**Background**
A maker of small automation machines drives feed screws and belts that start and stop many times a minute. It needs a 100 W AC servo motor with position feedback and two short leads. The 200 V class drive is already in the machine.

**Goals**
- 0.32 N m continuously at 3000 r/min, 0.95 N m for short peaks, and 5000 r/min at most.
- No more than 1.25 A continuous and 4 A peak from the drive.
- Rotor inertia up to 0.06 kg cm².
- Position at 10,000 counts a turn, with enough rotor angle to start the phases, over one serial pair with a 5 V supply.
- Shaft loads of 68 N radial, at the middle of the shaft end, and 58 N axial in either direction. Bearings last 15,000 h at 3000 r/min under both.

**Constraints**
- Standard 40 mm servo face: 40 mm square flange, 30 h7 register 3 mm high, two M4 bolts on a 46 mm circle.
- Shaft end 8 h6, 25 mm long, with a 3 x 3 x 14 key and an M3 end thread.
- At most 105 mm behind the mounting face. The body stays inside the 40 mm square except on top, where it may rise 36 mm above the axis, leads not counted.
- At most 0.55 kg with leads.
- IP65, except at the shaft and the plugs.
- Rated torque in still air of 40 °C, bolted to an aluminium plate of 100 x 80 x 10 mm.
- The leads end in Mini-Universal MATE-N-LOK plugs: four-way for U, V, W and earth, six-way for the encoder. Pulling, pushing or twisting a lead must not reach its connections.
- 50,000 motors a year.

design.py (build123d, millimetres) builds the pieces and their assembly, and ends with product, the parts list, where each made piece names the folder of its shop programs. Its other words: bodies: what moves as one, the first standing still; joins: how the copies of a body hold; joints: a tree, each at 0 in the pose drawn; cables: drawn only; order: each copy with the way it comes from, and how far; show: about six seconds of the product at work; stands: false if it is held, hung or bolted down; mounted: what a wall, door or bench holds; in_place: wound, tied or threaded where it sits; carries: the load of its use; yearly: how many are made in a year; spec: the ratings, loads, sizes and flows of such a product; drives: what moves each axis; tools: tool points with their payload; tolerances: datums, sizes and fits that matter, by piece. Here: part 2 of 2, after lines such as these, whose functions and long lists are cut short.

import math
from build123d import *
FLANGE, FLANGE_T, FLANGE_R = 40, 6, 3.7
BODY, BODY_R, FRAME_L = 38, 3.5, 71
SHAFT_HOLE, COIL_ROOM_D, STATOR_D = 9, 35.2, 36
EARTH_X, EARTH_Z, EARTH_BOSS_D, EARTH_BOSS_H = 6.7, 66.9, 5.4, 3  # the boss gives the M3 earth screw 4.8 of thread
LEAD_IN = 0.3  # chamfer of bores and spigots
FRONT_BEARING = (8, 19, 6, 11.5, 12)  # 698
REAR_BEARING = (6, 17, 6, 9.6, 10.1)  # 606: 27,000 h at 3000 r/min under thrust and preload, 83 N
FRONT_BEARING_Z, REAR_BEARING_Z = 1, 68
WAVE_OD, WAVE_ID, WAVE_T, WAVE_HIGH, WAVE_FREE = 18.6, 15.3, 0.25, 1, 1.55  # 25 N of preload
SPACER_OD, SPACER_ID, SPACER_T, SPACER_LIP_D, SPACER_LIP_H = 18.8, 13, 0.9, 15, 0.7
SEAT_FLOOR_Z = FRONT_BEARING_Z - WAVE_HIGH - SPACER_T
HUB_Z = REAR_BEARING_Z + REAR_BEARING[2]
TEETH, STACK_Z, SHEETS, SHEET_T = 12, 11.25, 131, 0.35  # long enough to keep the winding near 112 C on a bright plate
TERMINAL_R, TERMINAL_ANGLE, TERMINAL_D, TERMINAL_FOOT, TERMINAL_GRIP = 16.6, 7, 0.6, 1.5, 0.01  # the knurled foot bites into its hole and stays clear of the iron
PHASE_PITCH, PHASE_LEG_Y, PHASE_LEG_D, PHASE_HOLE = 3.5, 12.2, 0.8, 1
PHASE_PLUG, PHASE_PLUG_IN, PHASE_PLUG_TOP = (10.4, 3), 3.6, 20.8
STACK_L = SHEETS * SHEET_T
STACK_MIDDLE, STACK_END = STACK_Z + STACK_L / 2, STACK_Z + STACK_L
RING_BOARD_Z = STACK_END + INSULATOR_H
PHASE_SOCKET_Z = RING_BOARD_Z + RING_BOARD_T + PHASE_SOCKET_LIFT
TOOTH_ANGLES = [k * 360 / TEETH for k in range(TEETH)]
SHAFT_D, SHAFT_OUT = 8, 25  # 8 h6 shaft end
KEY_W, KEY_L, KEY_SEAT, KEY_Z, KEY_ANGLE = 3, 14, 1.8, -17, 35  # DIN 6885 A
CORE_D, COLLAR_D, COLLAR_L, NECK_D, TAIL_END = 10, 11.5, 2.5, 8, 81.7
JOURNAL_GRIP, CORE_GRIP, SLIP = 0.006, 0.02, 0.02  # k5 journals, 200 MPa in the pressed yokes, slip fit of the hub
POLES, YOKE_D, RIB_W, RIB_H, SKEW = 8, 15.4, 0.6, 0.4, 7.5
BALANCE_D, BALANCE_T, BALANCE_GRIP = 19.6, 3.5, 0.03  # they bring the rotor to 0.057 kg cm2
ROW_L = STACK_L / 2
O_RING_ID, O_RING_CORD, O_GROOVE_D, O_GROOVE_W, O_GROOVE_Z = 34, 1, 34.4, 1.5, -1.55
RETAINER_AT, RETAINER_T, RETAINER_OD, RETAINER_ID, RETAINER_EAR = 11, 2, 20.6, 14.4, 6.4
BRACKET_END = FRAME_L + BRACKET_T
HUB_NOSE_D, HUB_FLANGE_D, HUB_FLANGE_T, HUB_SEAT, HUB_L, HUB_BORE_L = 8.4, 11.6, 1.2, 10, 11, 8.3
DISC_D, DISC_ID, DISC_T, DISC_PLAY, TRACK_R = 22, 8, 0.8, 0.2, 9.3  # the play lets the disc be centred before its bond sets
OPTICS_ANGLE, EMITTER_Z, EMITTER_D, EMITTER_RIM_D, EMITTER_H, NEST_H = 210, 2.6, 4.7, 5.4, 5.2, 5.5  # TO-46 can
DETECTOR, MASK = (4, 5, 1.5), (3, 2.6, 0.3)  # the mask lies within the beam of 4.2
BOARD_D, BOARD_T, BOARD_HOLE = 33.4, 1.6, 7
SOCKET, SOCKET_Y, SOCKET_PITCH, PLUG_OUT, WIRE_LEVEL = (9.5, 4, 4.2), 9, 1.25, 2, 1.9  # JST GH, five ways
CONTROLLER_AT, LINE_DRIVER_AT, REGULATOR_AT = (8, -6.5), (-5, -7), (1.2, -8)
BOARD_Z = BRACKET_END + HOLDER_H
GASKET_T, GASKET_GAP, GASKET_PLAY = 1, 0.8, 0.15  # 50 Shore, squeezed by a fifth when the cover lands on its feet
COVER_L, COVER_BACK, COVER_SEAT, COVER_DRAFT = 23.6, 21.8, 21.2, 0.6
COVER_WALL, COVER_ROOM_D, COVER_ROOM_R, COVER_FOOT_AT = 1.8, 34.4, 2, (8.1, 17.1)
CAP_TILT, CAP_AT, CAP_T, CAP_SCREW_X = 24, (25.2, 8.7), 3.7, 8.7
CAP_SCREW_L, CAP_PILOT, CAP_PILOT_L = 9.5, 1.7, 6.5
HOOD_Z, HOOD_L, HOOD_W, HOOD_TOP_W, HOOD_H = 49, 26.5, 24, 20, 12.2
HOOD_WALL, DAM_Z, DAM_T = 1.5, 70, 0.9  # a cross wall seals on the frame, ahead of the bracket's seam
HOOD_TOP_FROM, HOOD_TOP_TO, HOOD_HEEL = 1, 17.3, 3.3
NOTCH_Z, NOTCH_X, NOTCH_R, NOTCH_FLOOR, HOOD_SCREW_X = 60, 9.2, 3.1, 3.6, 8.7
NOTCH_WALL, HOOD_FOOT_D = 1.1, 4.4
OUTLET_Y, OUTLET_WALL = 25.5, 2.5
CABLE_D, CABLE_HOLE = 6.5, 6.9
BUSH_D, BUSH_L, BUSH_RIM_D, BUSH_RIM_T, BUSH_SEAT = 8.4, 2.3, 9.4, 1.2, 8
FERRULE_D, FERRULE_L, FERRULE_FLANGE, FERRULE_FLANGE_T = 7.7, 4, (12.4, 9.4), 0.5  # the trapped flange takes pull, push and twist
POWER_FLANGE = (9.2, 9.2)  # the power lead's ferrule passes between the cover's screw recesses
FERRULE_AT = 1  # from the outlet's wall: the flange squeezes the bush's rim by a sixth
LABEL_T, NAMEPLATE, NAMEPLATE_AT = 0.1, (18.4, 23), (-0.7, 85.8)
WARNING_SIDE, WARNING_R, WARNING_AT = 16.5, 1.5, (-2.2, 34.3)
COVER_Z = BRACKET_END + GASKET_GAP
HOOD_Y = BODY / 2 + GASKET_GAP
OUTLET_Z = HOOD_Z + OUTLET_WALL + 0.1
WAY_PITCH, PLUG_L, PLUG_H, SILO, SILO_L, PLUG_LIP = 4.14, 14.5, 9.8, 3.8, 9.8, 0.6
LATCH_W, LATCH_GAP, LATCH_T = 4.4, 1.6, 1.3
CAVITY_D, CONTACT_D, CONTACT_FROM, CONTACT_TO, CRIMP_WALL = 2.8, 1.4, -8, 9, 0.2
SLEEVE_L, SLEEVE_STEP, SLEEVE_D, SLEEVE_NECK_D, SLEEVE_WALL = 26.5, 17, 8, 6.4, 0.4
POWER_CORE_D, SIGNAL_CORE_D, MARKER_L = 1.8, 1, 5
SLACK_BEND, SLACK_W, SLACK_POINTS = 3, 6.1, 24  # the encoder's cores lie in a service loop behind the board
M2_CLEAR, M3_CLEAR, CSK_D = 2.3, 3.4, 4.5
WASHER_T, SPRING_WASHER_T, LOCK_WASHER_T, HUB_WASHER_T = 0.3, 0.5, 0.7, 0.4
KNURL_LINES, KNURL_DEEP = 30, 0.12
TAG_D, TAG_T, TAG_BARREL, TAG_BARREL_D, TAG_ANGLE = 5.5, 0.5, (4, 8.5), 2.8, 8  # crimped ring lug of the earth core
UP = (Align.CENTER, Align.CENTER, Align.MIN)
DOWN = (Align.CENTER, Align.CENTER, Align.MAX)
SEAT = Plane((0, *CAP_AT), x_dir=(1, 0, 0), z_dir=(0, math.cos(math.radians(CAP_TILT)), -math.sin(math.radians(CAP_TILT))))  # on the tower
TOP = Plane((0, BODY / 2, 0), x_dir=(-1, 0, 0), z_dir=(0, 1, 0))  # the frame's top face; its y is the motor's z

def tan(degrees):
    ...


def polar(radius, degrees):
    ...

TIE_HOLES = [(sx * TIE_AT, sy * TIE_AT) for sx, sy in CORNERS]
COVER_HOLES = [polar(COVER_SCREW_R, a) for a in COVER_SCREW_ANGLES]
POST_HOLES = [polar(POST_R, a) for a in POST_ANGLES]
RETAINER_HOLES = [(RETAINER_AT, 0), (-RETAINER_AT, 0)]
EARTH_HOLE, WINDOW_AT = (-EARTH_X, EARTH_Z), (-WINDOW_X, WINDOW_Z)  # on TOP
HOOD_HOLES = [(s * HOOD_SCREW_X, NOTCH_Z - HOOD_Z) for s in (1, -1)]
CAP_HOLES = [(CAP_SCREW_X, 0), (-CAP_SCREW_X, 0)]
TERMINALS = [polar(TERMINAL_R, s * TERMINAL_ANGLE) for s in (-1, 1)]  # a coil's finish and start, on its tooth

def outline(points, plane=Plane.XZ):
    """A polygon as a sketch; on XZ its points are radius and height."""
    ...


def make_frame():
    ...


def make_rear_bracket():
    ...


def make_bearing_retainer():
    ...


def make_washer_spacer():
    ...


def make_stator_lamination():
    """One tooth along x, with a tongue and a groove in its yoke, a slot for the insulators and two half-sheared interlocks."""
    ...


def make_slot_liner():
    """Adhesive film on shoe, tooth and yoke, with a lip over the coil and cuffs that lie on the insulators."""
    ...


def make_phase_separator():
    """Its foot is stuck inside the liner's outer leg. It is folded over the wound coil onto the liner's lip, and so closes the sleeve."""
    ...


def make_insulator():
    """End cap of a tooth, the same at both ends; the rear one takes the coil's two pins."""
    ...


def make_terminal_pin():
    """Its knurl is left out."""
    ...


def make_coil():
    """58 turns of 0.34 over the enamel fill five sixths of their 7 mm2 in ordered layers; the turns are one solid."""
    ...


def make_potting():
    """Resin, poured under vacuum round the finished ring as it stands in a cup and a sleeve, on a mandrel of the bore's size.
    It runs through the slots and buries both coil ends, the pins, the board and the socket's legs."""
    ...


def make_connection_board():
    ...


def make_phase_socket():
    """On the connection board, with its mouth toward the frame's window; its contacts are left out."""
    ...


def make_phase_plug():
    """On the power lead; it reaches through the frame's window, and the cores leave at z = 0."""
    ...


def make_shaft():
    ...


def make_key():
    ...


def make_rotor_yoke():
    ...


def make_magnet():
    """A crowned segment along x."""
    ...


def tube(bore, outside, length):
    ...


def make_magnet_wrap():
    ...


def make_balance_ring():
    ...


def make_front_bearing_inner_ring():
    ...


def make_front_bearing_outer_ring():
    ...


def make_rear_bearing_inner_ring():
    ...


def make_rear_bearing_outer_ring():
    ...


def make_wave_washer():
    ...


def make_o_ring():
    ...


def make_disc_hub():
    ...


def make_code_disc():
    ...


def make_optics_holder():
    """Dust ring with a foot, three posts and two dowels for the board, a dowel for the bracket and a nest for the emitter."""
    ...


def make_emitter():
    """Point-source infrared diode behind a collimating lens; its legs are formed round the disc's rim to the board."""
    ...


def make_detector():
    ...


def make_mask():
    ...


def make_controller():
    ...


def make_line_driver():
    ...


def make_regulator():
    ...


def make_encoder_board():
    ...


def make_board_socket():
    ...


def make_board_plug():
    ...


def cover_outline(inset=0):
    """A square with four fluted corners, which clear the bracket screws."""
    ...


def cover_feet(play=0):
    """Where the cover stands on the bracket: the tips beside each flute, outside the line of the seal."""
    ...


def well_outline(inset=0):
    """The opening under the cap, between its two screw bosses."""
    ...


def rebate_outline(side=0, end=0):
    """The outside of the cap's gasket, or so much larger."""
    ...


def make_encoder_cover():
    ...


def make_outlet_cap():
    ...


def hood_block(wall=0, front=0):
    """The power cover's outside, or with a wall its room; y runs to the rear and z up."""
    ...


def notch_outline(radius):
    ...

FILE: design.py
def hood_room():
    with BuildPart() as room:
        add(hood_block(HOOD_WALL, OUTLET_WALL))
        extrude(notch_outline(NOTCH_R + NOTCH_WALL), HOOD_H, taper=-1, mode=Mode.SUBTRACT)
        with BuildSketch():
            with Locations((0, DAM_Z - HOOD_Z)):
                Rectangle(HOOD_W, DAM_T, align=(Align.CENTER, Align.MIN))
        extrude(amount=HOOD_H, taper=-0.6, mode=Mode.SUBTRACT)
    return room.part


def make_power_cover():
    with BuildPart() as hood:
        add(hood_block())
        add(hood_room(), mode=Mode.SUBTRACT)
        extrude(Pos(0, 0, NOTCH_FLOOR) * notch_outline(NOTCH_R), HOOD_H, taper=-1, mode=Mode.SUBTRACT)
        with Locations(*[(x, y, -GASKET_GAP) for x, y in HOOD_HOLES]):
            Cylinder(HOOD_FOOT_D / 2, GASKET_GAP, align=UP)  # stands on the frame, through the gasket
            Cylinder(M2_CLEAR / 2, NOTCH_FLOOR + GASKET_GAP, align=UP, mode=Mode.SUBTRACT)
        with BuildSketch(Plane.XZ):
            with Locations((0, OUTLET_Y - HOOD_Y)):
                Circle(BUSH_SEAT / 2)
        extrude(amount=-OUTLET_WALL - 0.5, mode=Mode.SUBTRACT)
    return hood.part


def make_cover_gasket():
    with BuildPart() as gasket:
        with BuildSketch():
            add(cover_outline())
            Circle(COVER_ROOM_D / 2, mode=Mode.SUBTRACT)
            add(cover_feet(GASKET_PLAY), mode=Mode.SUBTRACT)
            with Locations(*COVER_HOLES):
                Circle(M2_CLEAR / 2 - 0.05, mode=Mode.SUBTRACT)
        extrude(amount=GASKET_T)
    return gasket.part


def make_cap_gasket():
    with BuildPart() as gasket:
        with BuildSketch():
            add(rebate_outline())
            add(well_outline(), mode=Mode.SUBTRACT)
            with Locations(*CAP_HOLES):
                Circle(M2_CLEAR / 2, mode=Mode.SUBTRACT)
        extrude(amount=GASKET_T)
    return gasket.part


def make_power_gasket():
    with BuildPart() as gasket:
        with BuildSketch() as opening:
            with Locations((0, OUTLET_WALL)):
                Rectangle(HOOD_W - 2 * HOOD_WALL, DAM_Z - HOOD_Z - OUTLET_WALL, align=(Align.CENTER, Align.MIN))
            add(notch_outline(NOTCH_R + NOTCH_WALL), mode=Mode.SUBTRACT)
            fillet([v for v in opening.vertices() if abs(v.X) > HOOD_W / 2 - HOOD_WALL - 0.01], 0.6)
        with BuildSketch() as sheet:
            RectangleRounded(HOOD_W, HOOD_L, 0.6, align=(Align.CENTER, Align.MIN))
            add(opening.sketch, mode=Mode.SUBTRACT)
            with Locations(*HOOD_HOLES):
                Circle(HOOD_FOOT_D / 2 + GASKET_PLAY, mode=Mode.SUBTRACT)
        extrude(sheet.sketch, GASKET_T)
    return gasket.part


def make_cable_bush():
    with BuildPart() as bush:
        revolve(outline([(CABLE_D / 2, -BUSH_RIM_T), (BUSH_RIM_D / 2, -BUSH_RIM_T), (BUSH_RIM_D / 2, 0), (BUSH_D / 2, 0),
                         (BUSH_D / 2, BUSH_L - LEAD_IN), (BUSH_D / 2 - LEAD_IN, BUSH_L), (CABLE_D / 2, BUSH_L)]), Axis.Z)
    return bush.part


def flanged_ferrule(flange):
    """Crimped on the jacket; the flange's face toward the bush is z = 0."""
    with BuildPart() as ferrule:
        with BuildSketch():
            RectangleRounded(*flange, 1)
        extrude(amount=-FERRULE_FLANGE_T)
        Cylinder(FERRULE_D / 2, FERRULE_L, align=DOWN)
        Hole(CABLE_D / 2)
    return ferrule.part


def make_ferrule():
    return flanged_ferrule(FERRULE_FLANGE)


def make_power_ferrule():
    return flanged_ferrule(POWER_FLANGE)


def make_sealant():
    """The bead between power cover and cable tower, which runs out over the bracket at both ends; on the motor's axes."""
    rear, heel, front = HOOD_Z + HOOD_L, HOOD_Y + HOOD_HEEL, CAP_AT[0] - CAP_AT[1] * tan(CAP_TILT)
    with BuildPart() as bead:
        with BuildSketch(Plane.YZ):
            with BuildLine():
                Polyline((heel + 1.2, rear - 1.2), (heel + 0.1, rear), (BODY / 2, rear), (BODY / 2, COVER_Z), (front, COVER_Z), (heel + 1, COVER_Z + 0.55))
                ThreePointArc((heel + 1, COVER_Z + 0.55), (heel + 1.7, rear), (heel + 1.2, rear - 1.2))
            make_face()
        extrude(amount=HOOD_W / 2 + 0.1, both=True)
        for side in (1, -1):
            for y, long, wide in ((BODY / 2, 5, 3.6), (BODY / 2 + 0.5, 4.2, 2.8), (BODY / 2 + 1.4, 2.4, 1.3), (heel + 0.9, 1.4, 0.5)):
                with BuildSketch(Plane.XZ.offset(-y)):
                    with Locations((side * (HOOD_W + wide) / 2, COVER_Z - long / 2 - 0.05)):
                        RectangleRounded(wide, long, 0.45 * wide)
            loft(ruled=True)
    return bead.part


def make_nameplate():
    with BuildPart() as label:
        with BuildSketch():
            RectangleRounded(*NAMEPLATE, 0.5)
        extrude(amount=LABEL_T)
    return label.part


def make_warning_label():
    with BuildPart() as label:
        with BuildSketch() as triangle:
            RegularPolygon(WARNING_SIDE / math.sqrt(3), 3, rotation=90)
            fillet(triangle.vertices(), WARNING_R)
        extrude(amount=LABEL_T)
    return label.part


# ---------------------------------------------------------------- leads

def plug_ways(columns):
    """y and z of a plug's ways by their numbers, which run row by row, the row under the latch first."""
    return [(((columns - 1) / 2 - k) * WAY_PITCH, (PLUG_H + s * WAY_PITCH) / 2) for s in (1, -1) for k in range(columns)]


def plug(columns):
    """Plug housing: the silos point to -x, the wires enter from +x and the latch lies on top."""
    wide, latch = PLUG_H + (columns - 2) * WAY_PITCH, PLUG_H + LATCH_GAP
    with BuildPart() as housing:
        with BuildSketch(Plane.YZ):
            RectangleRounded(wide, PLUG_H, 0.5, align=(Align.CENTER, Align.MIN))
        extrude(amount=PLUG_L)
        with Locations((PLUG_L - 0.6, 0, PLUG_H / 2)):
            Box(1.2, wide - 1, PLUG_H + 2 * PLUG_LIP)
        with BuildSketch(Plane.YZ):
            for k, way in enumerate(plug_ways(columns)):
                with Locations(way):
                    RectangleRounded(SILO, SILO, 1.1 if k in (columns - 1, columns) else 0.3)  # rounded silos key the plug
        extrude(amount=-SILO_L)
        beam = [(-6.5, latch + 0.2), (-5, latch - 0.7), (-4, latch - 0.7), (-4, latch), (0, latch), (0, PLUG_H), (2.2, PLUG_H), (2.2, latch), (12.5, latch),
                (12.5, latch + LATCH_T + 0.5), (11, latch + LATCH_T + 0.5), (10.5, latch + LATCH_T), (8, latch + LATCH_T),
                (7, latch + LATCH_T + 0.5), (-1, latch + LATCH_T + 0.5), (-2, latch + LATCH_T), (-5.5, latch + LATCH_T)]
        extrude(outline(beam), LATCH_W / 2, both=True)
        with Locations(*[(PLUG_L - 5.5, s * (LATCH_W / 2 + 1.6), PLUG_H) for s in (1, -1)]):
            Box(10, 0.9, 0.9, align=UP)  # latch guards
        with BuildSketch(Plane.YZ.offset(-SILO_L)):
            with Locations(*plug_ways(columns)):
                Circle(CAVITY_D / 2)
        extrude(amount=SILO_L + PLUG_L, mode=Mode.SUBTRACT)
    return housing.part


def make_power_plug():
    return plug(2)


def make_encoder_plug():
    return plug(3)


def crimp_pin(core_d):
    """Crimp pin along z, with the barrel that latches in the housing."""
    bore, crimp = core_d / 2, core_d / 2 + CRIMP_WALL
    with BuildPart() as pin:
        revolve(outline([(0, CONTACT_FROM), (0.3, CONTACT_FROM), (CONTACT_D / 2, CONTACT_FROM + 0.8), (CONTACT_D / 2, 0), (CAVITY_D / 2, 1), (CAVITY_D / 2, 4),
                         (crimp, 4), (crimp, CONTACT_TO), (bore, CONTACT_TO), (bore, 5), (0, 5)]), Axis.Z)
    return pin.part


def make_contact():
    return crimp_pin(POWER_CORE_D)


def make_signal_contact():
    return crimp_pin(SIGNAL_CORE_D)


def make_heat_shrink():
    """Shrunk over the jacket's end, and down onto the cores."""
    jacket, neck = SLEEVE_D / 2, SLEEVE_NECK_D / 2
    with BuildPart() as sleeve:
        revolve(outline([(CABLE_D / 2, 0), (jacket - 0.3, 0), (jacket, 2), (jacket, SLEEVE_STEP), (neck, SLEEVE_STEP + 2), (neck, SLEEVE_L),
                         (neck - SLEEVE_WALL, SLEEVE_L), (neck - SLEEVE_WALL, SLEEVE_STEP + 1.6), (CABLE_D / 2, SLEEVE_STEP)]), Axis.Z)
    return sleeve.part


def make_wire_marker():
    return tube(POWER_CORE_D, POWER_CORE_D + 0.8, MARKER_L)


# ---------------------------------------------------------------- fasteners

def shank(d, length, tip):
    return [(0, -length), (d / 2 - tip, -length), (d / 2, tip - length), (d / 2, 0)]


def cap_screw(length):
    """ISO 4762 M3."""
    with BuildPart() as screw:
        revolve(outline([*shank(3, length, 0.36), (2.75, 0), (2.75, 2.7), (2.5, 3), (0, 3)]), Axis.Z)
        with BuildSketch(Plane.XY.offset(3)):
            RegularPolygon(2.5 / 2, 6, major_radius=False)
        extrude(amount=-1.6, mode=Mode.SUBTRACT)
    return screw.part


def cross_screw(stem, head):
    with BuildPart() as screw:
        revolve(outline([*stem, *head]), Axis.Z)
        with BuildSketch(Plane.XY.offset(head[-1][1])):
            Rectangle(2.2, 0.5)
            Rectangle(0.5, 2.2)
        extrude(amount=-0.9, mode=Mode.SUBTRACT)
    return screw.part


def pan_screw(length):
    """ISO 7045 M2."""
    return cross_screw(shank(2, length, 0.24), [(2, 0), (2, 0.72), (1.7, 1.25), (1.2, 1.6), (0, 1.6)])


def make_bracket_screw():
    with BuildPart() as screw:
        add(cap_screw(10))
        with BuildSketch(Plane.XY.offset(0.5)):
            with PolarLocations(2.75, KNURL_LINES):
                RegularPolygon(KNURL_DEEP, 4)
        extrude(amount=3, mode=Mode.SUBTRACT)
    return screw.part


def make_hub_screw():
    return cap_screw(8)


def make_cover_screw():
    return pan_screw(25)


def make_board_screw():
    return pan_screw(16)


def make_power_cover_screw():
    return pan_screw(8)


def make_earth_screw():
    """ISO 7045 M3."""
    return cross_screw(shank(3, 6, 0.36), [(2.8, 0), (2.8, 1.08), (2.35, 1.85), (1.6, 2.4), (0, 2.4)])


def make_retainer_screw():
    return cross_screw(shank(2, 10, 0.2)[:-1], [(1, -1.24), (2.24, 0), (0, 0)])


def make_cap_screw():
    return cross_screw([(0, -CAP_SCREW_L), (0.2, -CAP_SCREW_L), (1.1, 1.76 - CAP_SCREW_L), (1.1, 0)], [(2.1, 0), (2.1, 1.06), (1.4, 1.83), (0, 1.83)])


def make_washer():
    return tube(2.2, 5, WASHER_T)


def split_washer(bore, outside, thickness):
    with BuildPart() as washer:
        add(tube(bore, outside, thickness))
        with Locations(Location((outside / 2, 0, thickness / 2), (30, 0, 0))):
            Box(outside - bore + 0.3, 0.2, 4 * thickness, mode=Mode.SUBTRACT)
    return washer.part


def make_lock_washer():
    return split_washer(3.1, 5.5, LOCK_WASHER_T)


def make_hub_lock_washer():
    return tube(3.2, 6, HUB_WASHER_T)


def make_spring_washer():
    return split_washer(2.1, 4.4, SPRING_WASHER_T)


def make_earth_tag():
    """Ring lug, with its barrel along x as crimped."""
    with BuildPart() as tag:
        with BuildSketch():
            Circle(TAG_D / 2)
            Rectangle(TAG_BARREL[0] + 1, TAG_BARREL_D - 0.8, align=(Align.MIN, Align.CENTER))
            Circle(3.2 / 2, mode=Mode.SUBTRACT)
        extrude(amount=TAG_T)
        with BuildSketch(Plane.YZ.offset(TAG_BARREL[0])):
            with Locations((0, TAG_BARREL_D / 2 + 0.1)):
                Circle(TAG_BARREL_D / 2)
                Circle(POWER_CORE_D / 2, mode=Mode.SUBTRACT)
        extrude(amount=TAG_BARREL[1] - TAG_BARREL[0])
    return tag.part


# ---------------------------------------------------------------- places

MOTOR = Plane((0, 0, FLANGE / 2), x_dir=(0, -1, 0), z_dir=(-1, 0, 0)).location
COVER = MOTOR * Pos(0, 0, COVER_Z)
CAP = COVER * SEAT.location
HOOD = MOTOR * TOP.location * Pos(0, HOOD_Z, GASKET_GAP)
OUTLET = MOTOR * Pos(0, OUTLET_Y, OUTLET_Z) * Rot(0, 180, 0)
EARTH = MOTOR * TOP.location * Pos(*EARTH_HOLE, EARTH_BOSS_H) * Rot(0, 0, TAG_ANGLE)
PHASES = MOTOR * TOP.location * Pos(*WINDOW_AT, PHASE_PLUG_TOP - BODY / 2)
ROTOR = MOTOR * Rot(0, 0, KEY_ANGLE)
OPTICS = MOTOR * Rot(0, 0, OPTICS_ANGLE) * Pos(TRACK_R, 0)
BOARD_SOCKET = MOTOR * Pos(0, SOCKET_Y, BOARD_Z + BOARD_T)
NAMEPLATE_ON = MOTOR * Plane((BODY / 2 - (NAMEPLATE_AT[1] - COVER_Z) * tan(COVER_DRAFT), *NAMEPLATE_AT), x_dir=(tan(COVER_DRAFT), 0, -1), z_dir=(1, 0, tan(COVER_DRAFT))).location
WARNING_ON = MOTOR * Plane((BODY / 2, *WARNING_AT), x_dir=(0, 0, -1), z_dir=(1, 0, 0)).location
SQUEEZE = Pos(0, 0, -(GASKET_T + GASKET_GAP) / 2)  # a gasket under its cover

POWER_PLUG = Pos(-65.4, -30.4, PLUG_LIP) * Rot(0, 0, -8)
ENCODER_PLUG = Pos(-62, -30, PLUG_LIP + PLUG_H + LATCH_GAP + LATCH_T + 0.5) * Rot(0, 0, -18)
POWER_SLEEVE = Plane((4.5, -42, 4.2), x_dir=(0, 0, 1), z_dir=(-1, -0.07, 0)).location
ENCODER_SLEEVE = Plane((-3.5, -28, 7), x_dir=(0.1, 0, 1), z_dir=(-1, -0.22, 0.1)).location
MARKER = Plane((-26, -40.3, 6), z_dir=(-1, 0.5, 0.08)).location
POWER_PINS = {"U": 1, "V": 2, "W": 3, "earth": 4}
ENCODER_PINS = {"5 V": 4, "0 V": 5, "PS": 2, "/PS": 3, "shield": 6}  # way 1 is empty
POWER_WAYS = [POWER_PLUG * Pos(0, *plug_ways(2)[n - 1]) * Rot(0, 90, 0) for n in POWER_PINS.values()]
ENCODER_WAYS = [ENCODER_PLUG * Pos(0, *plug_ways(3)[n - 1]) * Rot(0, 90, 0) for n in ENCODER_PINS.values()]


def at(x, y, z, angle=0):
    return MOTOR * Pos(x, y, z) * Rot(0, 0, angle)


def spot(place, *point):
    return [round(v, 3) for v in (place * Pos(*point)).position]


def way(place, *direction):
    return [round(v, 4) for v in ((place * Pos(*direction)).position - place.position).normalized()]


def through(place, point, direction):
    return ["stator", spot(place, *point), way(place, *direction)]


def loop(*points):
    return [["stator", list(p)] for p in points]


FLIP = Rot(180, 0, 0)
TEETH_AT = [at(0, 0, STACK_MIDDLE, a) for a in TOOTH_ANGLES]  # the middle of each stack
ROWS_AT = [ROTOR * Pos(0, 0, STACK_Z + k * ROW_L) * Rot(0, 0, k * SKEW) for k in (0, 1)]

if __name__ == "__main__":
    lamination, liner, insulator, coil = make_stator_lamination(), make_slot_liner(), make_insulator(), make_coil()
    yoke, magnet, balance_ring, terminal = make_rotor_yoke(), make_magnet(), make_balance_ring(), make_terminal_pin()
    bush, heat_shrink, contact, signal_contact, washer = make_cable_bush(), make_heat_shrink(), make_contact(), make_signal_contact(), make_washer()
    separator, lock_washer, bracket_screw = make_phase_separator(), make_lock_washer(), make_bracket_screw()
    assembly = Compound(children=[
        MOTOR * make_frame(),  # Frame-1
        *[tooth * Pos(0, 0, k * SHEET_T - STACK_L / 2) * lamination for tooth in TEETH_AT for k in range(SHEETS)],  # Stator lamination
        *[tooth * turn * liner for tooth in TEETH_AT for turn in (Pos(), FLIP)],  # Slot liner
        *[tooth * turn * separator for tooth in TEETH_AT for turn in (Pos(), FLIP)],  # Phase separator
        *[tooth * turn * Pos(0, 0, STACK_L / 2) * insulator for tooth in TEETH_AT for turn in (Pos(), FLIP)],  # Insulator
        *[tooth * coil for tooth in TEETH_AT],  # Coil
        *[tooth * Pos(x, y, STACK_L / 2 + TERMINAL_FOOT) * terminal for tooth in TEETH_AT for x, y in TERMINALS],  # Terminal pin
        at(0, 0, RING_BOARD_Z) * make_connection_board(),  # Connection board-1
        at(0, 0, PHASE_SOCKET_Z) * make_phase_socket(),  # Phase socket-1
        at(0, 0, STACK_MIDDLE) * make_potting(),  # Potting-1
        at(0, 0, SEAT_FLOOR_Z) * make_washer_spacer(),  # Washer spacer-1
        at(0, 0, SEAT_FLOOR_Z + SPACER_T) * make_wave_washer(),  # Wave washer-1
        at(0, 0, FRONT_BEARING_Z) * make_front_bearing_outer_ring(),  # Front bearing outer ring-1
        at(0, 0, FRONT_BEARING_Z) * make_front_bearing_inner_ring(),  # Front bearing inner ring-1
        at(0, 0, REAR_BEARING_Z) * make_rear_bearing_outer_ring(),  # Rear bearing outer ring-1
        at(0, 0, REAR_BEARING_Z) * make_rear_bearing_inner_ring(),  # Rear bearing inner ring-1
        ROTOR * make_shaft(),  # Shaft-1
        ROTOR * Pos(SHAFT_D / 2 - KEY_SEAT, 0, KEY_Z) * Rot(0, 90, 0) * make_key(),  # Key-1
        *[row * yoke for row in ROWS_AT],  # Rotor yoke
        *[row * Rot(0, 0, (k + 0.5) * 360 / POLES) * magnet for row in ROWS_AT for k in range(POLES)],  # Magnet
        at(0, 0, STACK_Z) * make_magnet_wrap(),  # Magnet wrap-1
        *[at(0, 0, z) * balance_ring for z in (STACK_Z - BALANCE_T, STACK_END)],  # Balance ring
        at(0, 0, FRAME_L) * make_rear_bracket(),  # Rear bracket-1
        at(0, 0, FRAME_L + O_GROOVE_Z) * make_o_ring(),  # O-ring-1
        at(0, 0, REAR_BEARING_Z - RETAINER_T) * make_bearing_retainer(),  # Bearing retainer-1
        *[at(x, y, BRACKET_END) * make_retainer_screw() for x, y in RETAINER_HOLES],  # Retainer screw
        *[at(x, y, BRACKET_END) * lock_washer for x, y in TIE_HOLES],  # Lock washer
        *[at(x, y, BRACKET_END + LOCK_WASHER_T) * bracket_screw for x, y in TIE_HOLES],  # Bracket screw
        at(0, 0, BRACKET_END) * make_optics_holder(),  # Optics holder-1
        OPTICS * Pos(0, 0, BRACKET_END + EMITTER_Z) * make_emitter(),  # Emitter-1
        at(0, 0, HUB_Z) * make_disc_hub(),  # Disc hub-1
        at(0, 0, HUB_Z + HUB_SEAT) * make_code_disc(),  # Code disc-1
        at(0, 0, HUB_Z + HUB_L) * make_hub_lock_washer(),  # Hub lock washer-1
        at(0, 0, HUB_Z + HUB_L + HUB_WASHER_T) * make_hub_screw(),  # Hub screw-1
        at(0, 0, BOARD_Z) * make_encoder_board(),  # Encoder board-1
        OPTICS * Pos(0, 0, BOARD_Z) * make_detector(),  # Detector-1
        OPTICS * Pos(0, 0, BOARD_Z - DETECTOR[2]) * make_mask(),  # Mask-1
        at(*CONTROLLER_AT, BOARD_Z + BOARD_T) * make_controller(),  # Controller-1
        at(*LINE_DRIVER_AT, BOARD_Z + BOARD_T) * make_line_driver(),  # Line driver-1
        at(*REGULATOR_AT, BOARD_Z + BOARD_T) * make_regulator(),  # Regulator-1
        BOARD_SOCKET * make_board_socket(),  # Board socket-1
        BOARD_SOCKET * make_board_plug(),  # Board plug-1
        *[at(x, y, BOARD_Z + BOARD_T) * make_board_screw() for x, y in POST_HOLES],  # Board screw
        COVER * SQUEEZE * make_cover_gasket(),  # Cover gasket-1
        COVER * make_encoder_cover(),  # Encoder cover-1
        *[COVER * Pos(x, y, COVER_SEAT) * washer for x, y in COVER_HOLES],  # Washer
        *[COVER * Pos(x, y, COVER_SEAT + WASHER_T) * make_cover_screw() for x, y in COVER_HOLES],  # Cover screw
        CAP * SQUEEZE * make_cap_gasket(),  # Cap gasket-1
        CAP * make_outlet_cap(),  # Outlet cap-1
        *[CAP * Pos(x, y, CAP_T) * make_cap_screw() for x, y in CAP_HOLES],  # Cap screw
        PHASES * make_phase_plug(),  # Phase plug-1
        EARTH * make_earth_tag(),  # Earth tag-1
        EARTH * Pos(0, 0, TAG_T) * lock_washer,  # Lock washer
        EARTH * Pos(0, 0, TAG_T + LOCK_WASHER_T) * make_earth_screw(),  # Earth screw-1
        HOOD * SQUEEZE * make_power_gasket(),  # Power gasket-1
        HOOD * make_power_cover(),  # Power cover-1
        *[HOOD * Pos(x, y, NOTCH_FLOOR) * washer for x, y in HOOD_HOLES],  # Washer
        *[HOOD * Pos(x, y, NOTCH_FLOOR + WASHER_T) * make_spring_washer() for x, y in HOOD_HOLES],  # Spring washer
        *[HOOD * Pos(x, y, NOTCH_FLOOR + WASHER_T + SPRING_WASHER_T) * make_power_cover_screw() for x, y in HOOD_HOLES],  # Power cover screw
        *[place * bush for place in (OUTLET, CAP)],  # Cable bush
        OUTLET * Pos(0, 0, -FERRULE_AT) * make_power_ferrule(),  # Power ferrule-1
        CAP * Pos(0, 0, -FERRULE_AT) * make_ferrule(),  # Ferrule-1
        MOTOR * make_sealant(),  # Sealant-1
        NAMEPLATE_ON * make_nameplate(),  # Nameplate-1
        WARNING_ON * make_warning_label(),  # Warning label-1
        POWER_PLUG * make_power_plug(),  # Power plug-1
        ENCODER_PLUG * make_encoder_plug(),  # Encoder plug-1
        *[place * contact for place in POWER_WAYS],  # Contact
        *[place * signal_contact for place in ENCODER_WAYS],  # Signal contact
        *[place * heat_shrink for place in (POWER_SLEEVE, ENCODER_SLEEVE)],  # Heat shrink
        MARKER * make_wire_marker(),  # Wire marker-1
    ])


def copies(piece, count):
    return [f"{piece}-{k + 1}" for k in range(count)]


def sheet(tooth, k):
    return f"Stator lamination-{tooth % TEETH * SHEETS + k + 1}"


def put(names, place, direction, travel):
    return {"put": [names] if isinstance(names, str) else names, "from": way(place, *direction), "travel": travel}


def from_rear(names, travel):
    return put(names, MOTOR, (0, 0, 1), travel)


def from_front(names, travel):
    return put(names, MOTOR, (0, 0, -1), travel)


def from_top(names, travel):
    return put(names, MOTOR, (0, 1, 0), travel)


def tooth_steps(t):
    """Stack one tooth, insulate it, and wind it from pin to pin; lips and separators are then folded shut."""
    return {"group": f"tooth {t + 1}", "steps": [
        {"put": [sheet(t, 0)]}, *[from_rear(sheet(t, k), 2) for k in range(1, SHEETS)],
        from_rear(f"Insulator-{2 * t + 1}", 6), from_front(f"Insulator-{2 * t + 2}", 6), from_rear([f"Terminal pin-{2 * t + k}" for k in (1, 2)], 4),
        *[put(f"{film}-{2 * t + k}", TEETH_AT[t], (0, side, 0), 6) for k, side in ((1, 1), (2, -1)) for film in ("Slot liner", "Phase separator")],
        {"put": [f"Coil-{t + 1}"], "in_place": "wound"}]}


def core(d, colour, *points):
    return {"d": d, "finish": f"{colour} plastic", "through": list(points)}


def tail(sleeve, lay, pin, by=()):
    """A core's way from the jacket's end to its contact."""
    return [through(sleeve, (*lay, SLEEVE_STEP), (0, 0, 1)), through(sleeve, (*lay, SLEEVE_L - 2), (0, 0, 1)), *by,
            through(pin, (0, 0, PLUG_L), (0, 0, -1)), through(pin, (0, 0, 5), (0, 0, -1))]


def bent_core(corners):
    """Points along a core that runs straight from corner to corner, and bends round each."""
    with BuildLine() as path:
        end = corners[0]
        for before, corner, after in zip(corners, corners[1:], corners[2:]):
            come, go = (corner - before).normalized(), (after - corner).normalized()
            reach = SLACK_BEND * tan(come.get_angle(go) / 2)
            straight = Line(end, corner - come * reach)
            end = TangentArc(straight @ 1, corner + go * reach, tangent=come) @ 1
        Line(end, corners[-1])
    wire = path.wire()
    return [through(Pos(), wire @ (k / SLACK_POINTS), wire % (k / SLACK_POINTS)) for k in range(SLACK_POINTS + 1)]


def service_loop(way_number):
    """A signal core's way from the jacket's end to the board plug: out to one side, round behind the board, and back over the socket."""
    across = 3 - way_number
    side, lane = 1 if across > 0 else -1, 2 - abs(across)
    (lay_x, lay_y), drop, (x, y, z) = SLACK_LANES[lane]
    plug_x, plug_y, level = across * SOCKET_PITCH, SOCKET_Y + SOCKET[1] / 2 + PLUG_OUT, BOARD_Z + BOARD_T + WIRE_LEVEL
    top, bottom, back = plug_y + SLACK_W / 2, -lane * SOCKET_PITCH, level + SLACK_W
    corners = [(side * x, y, z), (side * (SLACK_W + (2 + lane) * SOCKET_PITCH), bottom, back), (plug_x, bottom, back),
               (plug_x, top, back), (plug_x, top, level), (plug_x, plug_y, level)]
    return bent_core([Vector(spot(CAP, side * lay_x, lay_y, -JACKET_IN - out)) for out in (0, drop)] + [Vector(spot(MOTOR, *p)) for p in corners])


def made(folder, material, finish, **more):
    return {"folder": folder, "material": material, "finish": finish, **more}


def bought(name, material, finish, **more):
    return {"bought": name, "material": material, "finish": finish, **more}


POWER_COLOURS = ["#e0284a", "#f2f2ee", "#151515", "#3f9a78"]  # U, V, W, earth
SIGNAL_COLOURS = ["#f2f2ee", "#151515", "#9cc4e8", "#7a3a96", "#2a2a2a"]  # 5 V, 0 V, PS, /PS, shield
POWER_LAY = [(1.35, 0), (0, -1.35), (-1.35, 0), (0, 1.35)]
EARTH_LOOP = [(-2, 28, 61.6), (-6.2, 27.3, 65.4), (-5.8, 24.6, 68.1)]
SLACK_LANES = [((0.7, -0.5), 3.3, (8.9, 10.8, 91.1)), ((1.6, -1.5), 1.9, (10, 11.1, 90.4)), ((0.4, -1.9), 2.3, (12.8, 8.3, 93.8))]  # lay in the jacket, drop, corner beside the socket
POWER_TAILS = [(0.95, -0.95), (0.95, 0.95), (-0.95, 0.95), (-0.95, -0.95)]
POWER_BENDS = [loop((-32, -41, 5.1), (-42, -33.5, 5.4)), [through(MARKER, (0, 0, z), (0, 0, 1)) for z in (0, MARKER_L)] + loop((-41, -35.6, 7.8)), [], []]  # U passes under V
SIGNAL_TAILS = [polar(1.3, a) for a in (120, 185, 40, 325, 255)]
JACKET_IN = FERRULE_AT + FERRULE_L + 0.3  # jacket inside an outlet
POWER_SPLIT = OUTLET_Z + JACKET_IN
REARWARD = (0, 0, 1)

BLACK = "#2c2e2f plastic"
BEARING_698 = "deep-groove ball bearing 698ZZ, 8 x 19 x 6, C 2240 N, clearance C3"  # the k5 journals take up most of a normal clearance
BEARING_606 = "deep-groove ball bearing 606ZZ, 6 x 17 x 6, C 2260 N, clearance C3"
SENSOR = "photodiode array chip with its reticle, 3.3 V 15 mA, 125 C, tracks A B Z U V W, fourfold interpolation"

product = {
    "name": "100 W AC servo motor with cables",
    "yearly": 50000,
    "pieces": {
        "Frame": made("frame", "aluminium A380", "aluminium"),
        "Rear bracket": made("rear_bracket", "aluminium A380", "aluminium"),
        "Bearing retainer": made("bearing_retainer", "steel DC01", "zinc steel"),
        "Washer spacer": made("washer_spacer", "PPS-GF40", "#b8a888 plastic"),
        "Stator lamination": made("stator_lamination", "electrical steel M270-35A", "steel"),
        "Slot liner": made("slot_liner", "PET", "#efe9d2 plastic", flexible=True, set=True),  # flat until it is folded into its slot
        "Phase separator": made("phase_separator", "PET", "#efe9d2 plastic", flexible=True, set=True),
        "Insulator": made("insulator", "PPS-GF40", "#b8a888 plastic"),
        "Connection board": made("connection_board", "FR4", "green plastic"),
        "Shaft": made("shaft", "steel C45", "steel"),
        "Rotor yoke": made("rotor_yoke", "sintered steel", "steel"),
        "Balance ring": made("balance_ring", "brass C360", "brass"),
        "Disc hub": made("disc_hub", "brass C360", "brass"),
        "Optics holder": made("optics_holder", "PBT-GF30 V0", BLACK),
        "Encoder board": made("encoder_board", "FR4", "green plastic"),
        "Encoder cover": made("encoder_cover", "PBT-GF30 V0", BLACK),
        "Outlet cap": made("outlet_cap", "PBT-GF30 V0", BLACK),
        "Power cover": made("power_cover", "PBT-GF30 V0", BLACK),
        "Cover gasket": made("cover_gasket", "rubber HNBR", "black rubber"),  # plain nitrile would age near 107 C
        "Cap gasket": made("cap_gasket", "rubber HNBR", "black rubber"),
        "Power gasket": made("power_gasket", "rubber HNBR", "#cfd0cc rubber"),
        "Cable bush": made("cable_bush", "rubber HNBR", "black rubber"),
        "Nameplate": made("nameplate", "PET", "#dcdedc plastic"),
        "Warning label": made("warning_label", "PET", "#d8c428 plastic"),  # printed with the hot-surface sign
        "Coil": bought("enamelled copper wire 0.3 mm, class F, wound to a coil of 58 turns, 1.5 ohm", "copper", "copper", grams=4.1),  # the wire is bought, and wound on the tooth
        "Potting": bought("epoxy potting resin, class F, poured", "epoxy resin", "#e6e0cc plastic", grams=5.9),
        "Terminal pin": bought("press-in terminal pin 0.6 x 4.3 with a knurled foot, 5 A", "brass", "tinned", grams=0.01),
        "Phase socket": bought("board socket, side entry, keyed, 3 ways at 3.5, 300 V 6 A", "nylon", "#ece6d4 plastic", grams=0.35),
        "Phase plug": bought("crimp plug, keyed, 3 ways at 3.5, 300 V 6 A", "nylon", "#f6f4ee plastic", grams=0.45),
        "Magnet": bought("neodymium arc magnet N42SH 6.2 x 2.15 x 22.9, coated", "neodymium", "nickel", grams=2.03),
        "Magnet wrap": bought("glass-fibre banding tape 0.1 mm", "glass-fibre tape", "#c8b878 plastic", grams=0.5),
        "Key": bought("parallel key DIN6885 A 3 x 3 x 14, steel C45", "steel C45", "steel", grams=0.9),
        "Front bearing inner ring": bought(BEARING_698, "bearing steel 100Cr6", "steel", grams=2.2),
        "Front bearing outer ring": bought(BEARING_698, "bearing steel 100Cr6", "steel", grams=5),
        "Rear bearing inner ring": bought(BEARING_606, "bearing steel 100Cr6", "steel", grams=1.6),
        "Rear bearing outer ring": bought(BEARING_606, "bearing steel 100Cr6", "steel", grams=4.4),
        "Wave washer": bought(f"wave spring washer for a 19 mm bearing, 18.6 x 15.3 x 0.25, free height {WAVE_FREE}, 25 N", "spring steel", "bright steel", grams=0.172, flexible=True),
        "O-ring": {"bought": "ORING 34x1", "material": "rubber HNBR"},
        "Code disc": bought("glass code disc 22 x 8 x 0.8, 625 lines, index and commutation tracks", "glass", "clear", grams=0.66),
        "Emitter": bought("point-source infrared LED, TO-46 with collimating lens, beam 4.2 within 1.5 deg, 850 nm, 20 mA, 125 C, formed legs", "steel", "nickel", grams=0.3),
        "Detector": bought(SENSOR, "epoxy", "black plastic", grams=0.06),
        "Mask": bought(SENSOR, "glass", "clear", grams=0.01),  # aligned and bonded by the chip's maker
        "Controller": bought("microcontroller with quadrature counter, serial port and flash, QFN 4 x 4, 3.3 V, 125 C", "epoxy", "black plastic", grams=0.02),
        "Line driver": bought("RS-485 line driver, 3 x 3, 3.3 V, 10 Mbit/s, 125 C", "epoxy", "black plastic", grams=0.02),
        "Regulator": bought("linear regulator 5 V to 3.3 V, 150 mA, SOT-23-5, 125 C", "epoxy", "black plastic", grams=0.01),
        "Board socket": bought("JST GH socket SM05B-GHS-TB, 5 ways, 1 A", "nylon", "#ece6d4 plastic", grams=0.2),
        "Board plug": bought("JST GH plug GHR-05V-S, 5 ways, 1 A", "nylon", "#f6f4ee plastic", grams=0.1),
        "Power plug": bought("Mini-Universal MATE-N-LOK plug 172167-1, 4 ways, 600 V 9 A", "nylon", "#f1ead6 plastic", grams=1.5),
        "Encoder plug": bought("Mini-Universal MATE-N-LOK plug 172168-1, 6 ways, 600 V 9 A", "nylon", "#f1ead6 plastic", grams=2.1),
        "Contact": bought("Mini-Universal MATE-N-LOK crimp pin contact, 22 to 18 AWG, 9 A", "brass", "tinned", grams=0.2),
        "Signal contact": bought("Mini-Universal MATE-N-LOK crimp pin contact, 30 to 26 AWG", "brass", "tinned", grams=0.2),
        "Heat shrink": bought("heat-shrink sleeve 9.5 mm", "polyolefin", "#2b2b2f plastic", grams=0.4),
        "Wire marker": bought("wire marker sleeve 2 mm", "PVC", "#f5c832 plastic", grams=0.02),
        "Ferrule": bought("cable clamp ferrule 6.5 mm with a rectangular flange, crimped", "brass", "tinned", grams=0.75),
        "Power ferrule": bought("cable clamp ferrule 6.5 mm with a square flange, crimped", "brass", "tinned", grams=0.61),
        "Sealant": bought("silicone sealant", "silicone", "#c9c79c rubber", grams=0.2),
        "Earth tag": bought("bare crimp ring terminal M3, 0.5 to 1 mm2", "copper, tinned", "tinned", grams=0.23),
        "Lock washer": bought("spring lock washer M3, narrow, 3.1 x 5.5 x 0.7", "spring steel", "blackened steel", grams=0.09),
        "Hub lock washer": bought("toothed lock washer M3, 3.2 x 6 x 0.4", "spring steel", "zinc steel", grams=0.05),
        "Spring washer": bought("spring lock washer M2, DIN 127 B, 2.1 x 4.4 x 0.5", "spring steel", "blackened steel", grams=0.04),
        "Washer": {"bought": "ISO7089 M2", "finish": "blackened steel"},
        "Bracket screw": {"bought": "ISO4762 M3x10", "finish": "blackened steel"},
        "Hub screw": {"bought": "ISO4762 M3x8"},
        "Retainer screw": {"bought": "ISO10642 M2x10"},
        "Board screw": {"bought": "ISO7045 M2x16"},
        "Cover screw": bought("long pan head screw M2 x 25, cross recess", "steel", "blackened steel", grams=0.7,
                              threads=[{"male": True, "d": 2, "pitch": 0.4, "from": [0, 0, 0], "to": [0, 0, -25]}]),
        "Power cover screw": {"bought": "ISO7045 M2x8", "finish": "blackened steel"},
        "Earth screw": {"bought": "ISO7045 M3x6"},
        "Cap screw": {"bought": f"TAPPING 2.2x{CAP_SCREW_L}", "finish": "blackened steel"},
    },
    "bodies": {
        "stator": ["Frame-1"],
        "rotor": ["Shaft-1", "Key-1", *copies("Rotor yoke", 2), *copies("Magnet", 2 * POLES), "Magnet wrap-1", *copies("Balance ring", 2),
                  "Front bearing inner ring-1", "Rear bearing inner ring-1", "Disc hub-1", "Code disc-1", "Hub lock washer-1", "Hub screw-1"],
    },
    "joins": [
        *[[sheet(t, k), sheet(t, k + 1), "press"] for t in range(TEETH) for k in range(SHEETS - 1)],  # interlocks
        *[[sheet(t, SHEETS // 2), sheet(t + 1, SHEETS // 2), "weld"] for t in range(TEETH)],
        *[[f"Insulator-{2 * t + 1 + end}", sheet(t, k), "press"] for t in range(TEETH) for end, k in enumerate((SHEETS - 1, 0))],  # tenons
        *[[f"Slot liner-{k + 1}", f"{other}-{k + 1}", "glue"] for k in range(2 * TEETH) for other in ("Insulator", "Phase separator")],  # the film's adhesive back
        *[[f"Terminal pin-{k + 1}", other, kind] for k in range(2 * TEETH)
          for other, kind in ((f"Insulator-{k // 2 * 2 + 1}", "press"), (f"Coil-{k // 2 + 1}", "solder"), ("Connection board-1", "solder"))],
        ["Phase socket-1", "Connection board-1", "solder"], *[[name, "Potting-1", "glue"] for name in [*copies("Coil", TEETH), "Connection board-1"]],
        [sheet(0, SHEETS // 2), "Frame-1", "press"],
        *[[name, "Shaft-1", "press"] for name in ["Key-1", *copies("Rotor yoke", 2), *copies("Balance ring", 2), "Front bearing inner ring-1", "Rear bearing inner ring-1"]],
        *[[f"Magnet-{k + 1}", f"Rotor yoke-{k // POLES + 1}", "glue"] for k in range(2 * POLES)],
        *[["Magnet wrap-1", name, "glue"] for name in copies("Magnet", 2 * POLES)],
        ["Code disc-1", "Disc hub-1", "glue"], ["Emitter-1", "Optics holder-1", "glue"],
        *[[name, "Encoder board-1", "solder"] for name in ("Emitter-1", "Detector-1", "Board socket-1", "Controller-1", "Line driver-1", "Regulator-1")],
        ["Hub screw-1", "Shaft-1", "glue"], *[[name, "Bearing retainer-1", "glue"] for name in copies("Retainer screw", 2)],  # thread locker, as on the other machine screws
        ["Board plug-1", "Board socket-1", "press"], ["Phase plug-1", "Phase socket-1", "press"],  # they latch
        ["Cable bush-1", "Power cover-1", "press"], ["Cable bush-2", "Outlet cap-1", "press"],
        ["Sealant-1", "Rear bracket-1", "glue"], ["Nameplate-1", "Encoder cover-1", "glue"], ["Warning label-1", "Frame-1", "glue"],
        *[[name, "Power plug-1", "press"] for name in copies("Contact", 4)],  # they latch by lances
        *[[name, "Encoder plug-1", "press"] for name in copies("Signal contact", 5)],
        ["Encoder plug-1", "Power plug-1", "rests"],
    ],
    "joints": [{"name": "shaft", "type": "hinge", "on": "stator", "moves": "rotor", "at": spot(MOTOR, 0, 0, 0), "axis": way(MOTOR, 0, 0, -1)}],
    "drives": [{"joint": "shaft", "by": ["Coil-1", "Magnet-1"], "rated": 0.32, "peak": 0.95, "speed": 30000, "brake": False}],  # 5000 r/min at most, 3000 rated
    "tools": [{"on": "Shaft-1", "at": spot(MOTOR, 0, 0, -SHAFT_OUT / 2), "payload_kg": 6.9}],
    # Rails, both from the external servo drive, which also holds the fuses, the overload trip and the stop circuit that cuts the phases:
    #   three-phase 85 V at most at 3000 r/min, 0.91 A (2.8 A peak): power plug 1 U, 2 V, 3 W, cores of 0.75 mm2, phase plug and socket, connection board, twelve coils in star
    #   earth: power plug 4, green core, earth tag, frame; it is the longest core under the cover, and so the last to part
    #   5 V, 180 mA at most: encoder plug 4 and 5, white and black cores, board plug, encoder board, emitter and regulator
    #   3.3 V, 150 mA at most: regulator, encoder board, detector, controller and line driver
    #   position, 2.5 Mbit/s: line driver, light blue and violet pair, encoder plug 2 and 3, the drive's input; the shield, on 6, ends on the board
    # Each core runs unbroken through its jacket, and is drawn only where it lies bare
    "cables": [
        {"d": CABLE_D, "finish": "black rubber", "through": [
            through(OUTLET, (0, 0, -JACKET_IN), (0, 0, 1)), through(OUTLET, (0, 0, BUSH_L), (0, 0, 1)),
            *loop((-31.5, 0, 48.5), (-11, 2, 56.5), (10, 5, 60), (30.5, 1, 53), (40, -11, 35), (35.5, -25, 17), (22.5, -37, 7)),
            through(POWER_SLEEVE, (0, 0, 0), (0, 0, 1)), through(POWER_SLEEVE, (0, 0, SLEEVE_STEP), (0, 0, 1))]},
        {"d": CABLE_D, "finish": "black rubber", "through": [
            through(CAP, (0, 0, -JACKET_IN), (0, 0, 1)), through(CAP, (0, 0, CAP_T), (0, 0, 1)),
            *loop((-74.5, -1.5, 60), (-57, 0, 68.5), (-21, 7, 73), (7, 10.5, 64.5), (25.5, 6, 45), (27, -6.5, 24), (14.5, -20, 10.5)),
            through(ENCODER_SLEEVE, (0, 0, 0), (0, 0, 1)), through(ENCODER_SLEEVE, (0, 0, SLEEVE_STEP), (0, 0, 1))]},
        *[core(POWER_CORE_D, colour, through(MOTOR, (x, OUTLET_Y + y, POWER_SPLIT), REARWARD), through(PHASES, (k * PHASE_PITCH, 0, -1), (0, 0, -1)))
          for colour, (x, y), k in zip(POWER_COLOURS, POWER_LAY, (-1, 0, 1))],
        core(POWER_CORE_D, POWER_COLOURS[3], through(MOTOR, (POWER_LAY[3][0], OUTLET_Y + POWER_LAY[3][1], POWER_SPLIT), REARWARD),
             *loop(*[spot(MOTOR, *p) for p in EARTH_LOOP]), through(EARTH, (TAG_BARREL[1], 0, TAG_BARREL_D / 2 + 0.1), (-1, 0, 0))),
        *[core(SIGNAL_CORE_D, colour, *service_loop(k + 1)) for k, colour in enumerate(SIGNAL_COLOURS)],
        *[core(POWER_CORE_D, colour, *tail(POWER_SLEEVE, lay, pin, by)) for colour, lay, pin, by in zip(POWER_COLOURS, POWER_TAILS, POWER_WAYS, POWER_BENDS)],
        *[core(SIGNAL_CORE_D, colour, *tail(ENCODER_SLEEVE, lay, pin)) for colour, lay, pin in zip(SIGNAL_COLOURS, SIGNAL_TAILS, ENCODER_WAYS)],
    ],
    "order": [
        {"put": ["Frame-1"]},
        *[tooth_steps(t) for t in range(TEETH)],
        {"group": "stator ring", "steps": [from_rear(f"@tooth {t + 1}", 58) for t in range(TEETH)]},
        {"group": "ring board", "steps": [{"put": ["Connection board-1"]}, from_rear("Phase socket-1", 5)]},
        # The board drops onto the pins and is soldered in the open; the stator is potted and flash-tested before it meets the frame
        {"group": "wound stator", "steps": [{"put": ["@stator ring"]}, from_rear("@ring board", 5), {"put": ["Potting-1"], "in_place": "poured"}]},
        from_rear("@wound stator", 68),  # a gauge through the window into the socket clocks it while the frame is hot
        from_rear("Washer spacer-1", 76), from_rear("Wave washer-1", 76),
        {"group": "rotor", "steps": [
            # The press holds the shaft by its keyway and each yoke by its ribs, which sets the skew
            {"put": ["Shaft-1"]}, from_front("Balance ring-2", 88), from_front("Rotor yoke-2", 86), from_front(copies("Magnet", 2 * POLES)[POLES:], 26),
            from_front("Rotor yoke-1", 62), from_front(copies("Magnet", POLES), 26), from_front("Balance ring-1", 40),
            {"put": ["Magnet wrap-1"], "in_place": "wound"},
            from_front(["Front bearing inner ring-1", "Front bearing outer ring-1"], 35),
            from_rear("Bearing retainer-1", 18), from_rear(["Rear bearing inner ring-1", "Rear bearing outer ring-1"], 16),
            {"group": "bracket", "steps": [{"put": ["Rear bracket-1"]}, from_front("O-ring-1", 5)]},
            from_rear("@bracket", 16), from_rear(copies("Retainer screw", 2), 12)]},
        from_rear("@rotor", 100),
        from_rear(copies("Lock washer", 4), 3), from_rear(copies("Bracket screw", 4), 14),
        # Gasket and cover wait on the power lead while it is plugged in and earthed, then slide down it over the crimped ferrule.
        # The lead is drawn out as the cover comes down, until the ferrule's flange drops ahead of the posts
        from_top("Phase plug-1", 12), from_top("Earth tag-1", 4), from_top("Lock washer-5", 4), from_top("Earth screw-1", 9), from_top("Power gasket-1", 10),
        {"group": "power outlet", "steps": [{"put": ["Power cover-1"]},
                                            {"put": ["Cable bush-1"], "path": [[-2.6, 0, 0], [0, 0, -14]]}, {"put": ["Power ferrule-1"], "path": [[-9, 0, 0], [0, 0, -14]]}]},
        from_top("@power outlet", 16), from_top(copies("Washer", 6)[4:], 12), from_top(copies("Spring washer", 2), 12), from_top(copies("Power cover screw", 2), 18),
        from_rear("Optics holder-1", 14), from_rear("Emitter-1", 14),
        from_rear("Disc hub-1", 18), from_rear("Hub lock washer-1", 6), from_rear("Hub screw-1", 14),
        # The disc goes onto the tightened hub. Direct current from U to V holds the rotor while the index is turned to the emitter;
        # the track is then centred to 0.005 under a camera, on the shaft's own bearings, and ultraviolet light sets the bond
        from_rear("Code disc-1", 8),
        {"group": "encoder board", "steps": [{"put": ["Encoder board-1"]}, from_front(["Detector-1", "Mask-1"], 4),
                                             from_rear(["Controller-1", "Line driver-1", "Regulator-1"], 4), from_rear("Board socket-1", 6)]},
        from_rear("@encoder board", 8), from_rear(copies("Board screw", 3), 18), from_top("Board plug-1", 8),
        # The motor is spun, and the angle that is left between index and winding voltage is stored in the board's controller
        # Cap, bush and crimped ferrule are on the encoder lead. Its plug is passed through the well and both gaskets, and is plugged in
        # with the cover held back on the cores' service loop, which is laid behind the board as the cover goes on
        from_rear("Cover gasket-1", 22), from_rear("Encoder cover-1", 24), from_rear(copies("Washer", 4), 5), from_rear(copies("Cover screw", 4), 30),
        put("Cap gasket-1", CAP, (0, 0, 1), 5),
        {"group": "cap", "steps": [{"put": ["Outlet cap-1"]}, put("Cable bush-2", CAP, (0, 0, -1), 5), put("Ferrule-1", CAP, (0, 0, -1), 5)]},
        put("@cap", CAP, (0, 0, 1), 8), put(copies("Cap screw", 2), CAP, (0, 0, 1), 10),
        {"put": ["Sealant-1"], "in_place": "poured"},
        put("Key-1", ROTOR, (1, 0, 0), 5), put(["Nameplate-1", "Warning label-1"], MOTOR, (1, 0, 0), 3),
        put("Heat shrink-1", POWER_SLEEVE, (0, 0, 1), 30), put("Heat shrink-2", ENCODER_SLEEVE, (0, 0, 1), 10), put("Wire marker-1", MARKER, (0, 0, 1), 8),
        {"group": "power plug", "steps": [{"put": ["Power plug-1"]}, put(copies("Contact", 4), POWER_PLUG, (1, 0, 0), 24)]}, from_top("@power plug", 15),
        {"group": "encoder plug", "steps": [{"put": ["Encoder plug-1"]}, put(copies("Signal contact", 5), ENCODER_PLUG, (1, 0, 0), 24)]}, from_top("@encoder plug", 15),
    ],
    "show": [{"move": {"shaft": 90}, "seconds": 0.8}, {"move": {"shaft": -90}, "seconds": 1}, {"move": {"shaft": 1350}, "seconds": 3, "steady": True}, {"move": {"shaft": 1440}, "seconds": 1.2}],
    "carries": [{"on": ["Shaft-1"], "newtons": 68}],
    "stands": False,
    "mounted": ["Frame-1"],
    "tolerances": {
        "Frame": {"features": [{"at": [0, -STATOR_D / 2, STACK_MIDDLE], "size": [-0.013, 0.003]}]},  # 36 K6
        "Shaft": {"features": [{"at": [0, (CORE_D + CORE_GRIP) / 2, STACK_MIDDLE], "size": [-0.001, 0.005]},  # 10 r5
                               *[{"at": [0, (bore + JOURNAL_GRIP) / 2, z + width / 2], "size": [-0.005, 0]}  # k5 journals
                                 for (bore, _, width, *_), z in ((FRONT_BEARING, FRONT_BEARING_Z), (REAR_BEARING, REAR_BEARING_Z))]]},
        "Rotor yoke": {"features": [{"at": [0, 0, ROW_L / 2], "size": "H6"}]},
        "Balance ring": {"features": [{"at": [0, 0, BALANCE_T / 2], "size": "H7"}]},
    },
    "spec": {
        "grams": 540, "volts": 200, "watts": 100, "ip": 65,  # except at the shaft and the plugs
        "mates": [["Frame-1", "PCD 46"], ["Shaft-1", "M3"]],
        "loads": [{"on": "Shaft-1", "newtons": 68, "way": [0, 0, -1], "at": spot(MOTOR, 0, 0, -SHAFT_OUT / 2)},
                  {"on": "Shaft-1", "newtons": 58, "way": way(MOTOR, 0, 0, -1)}, {"joint": "shaft", "newton_metres": 0.95}],
    },
}
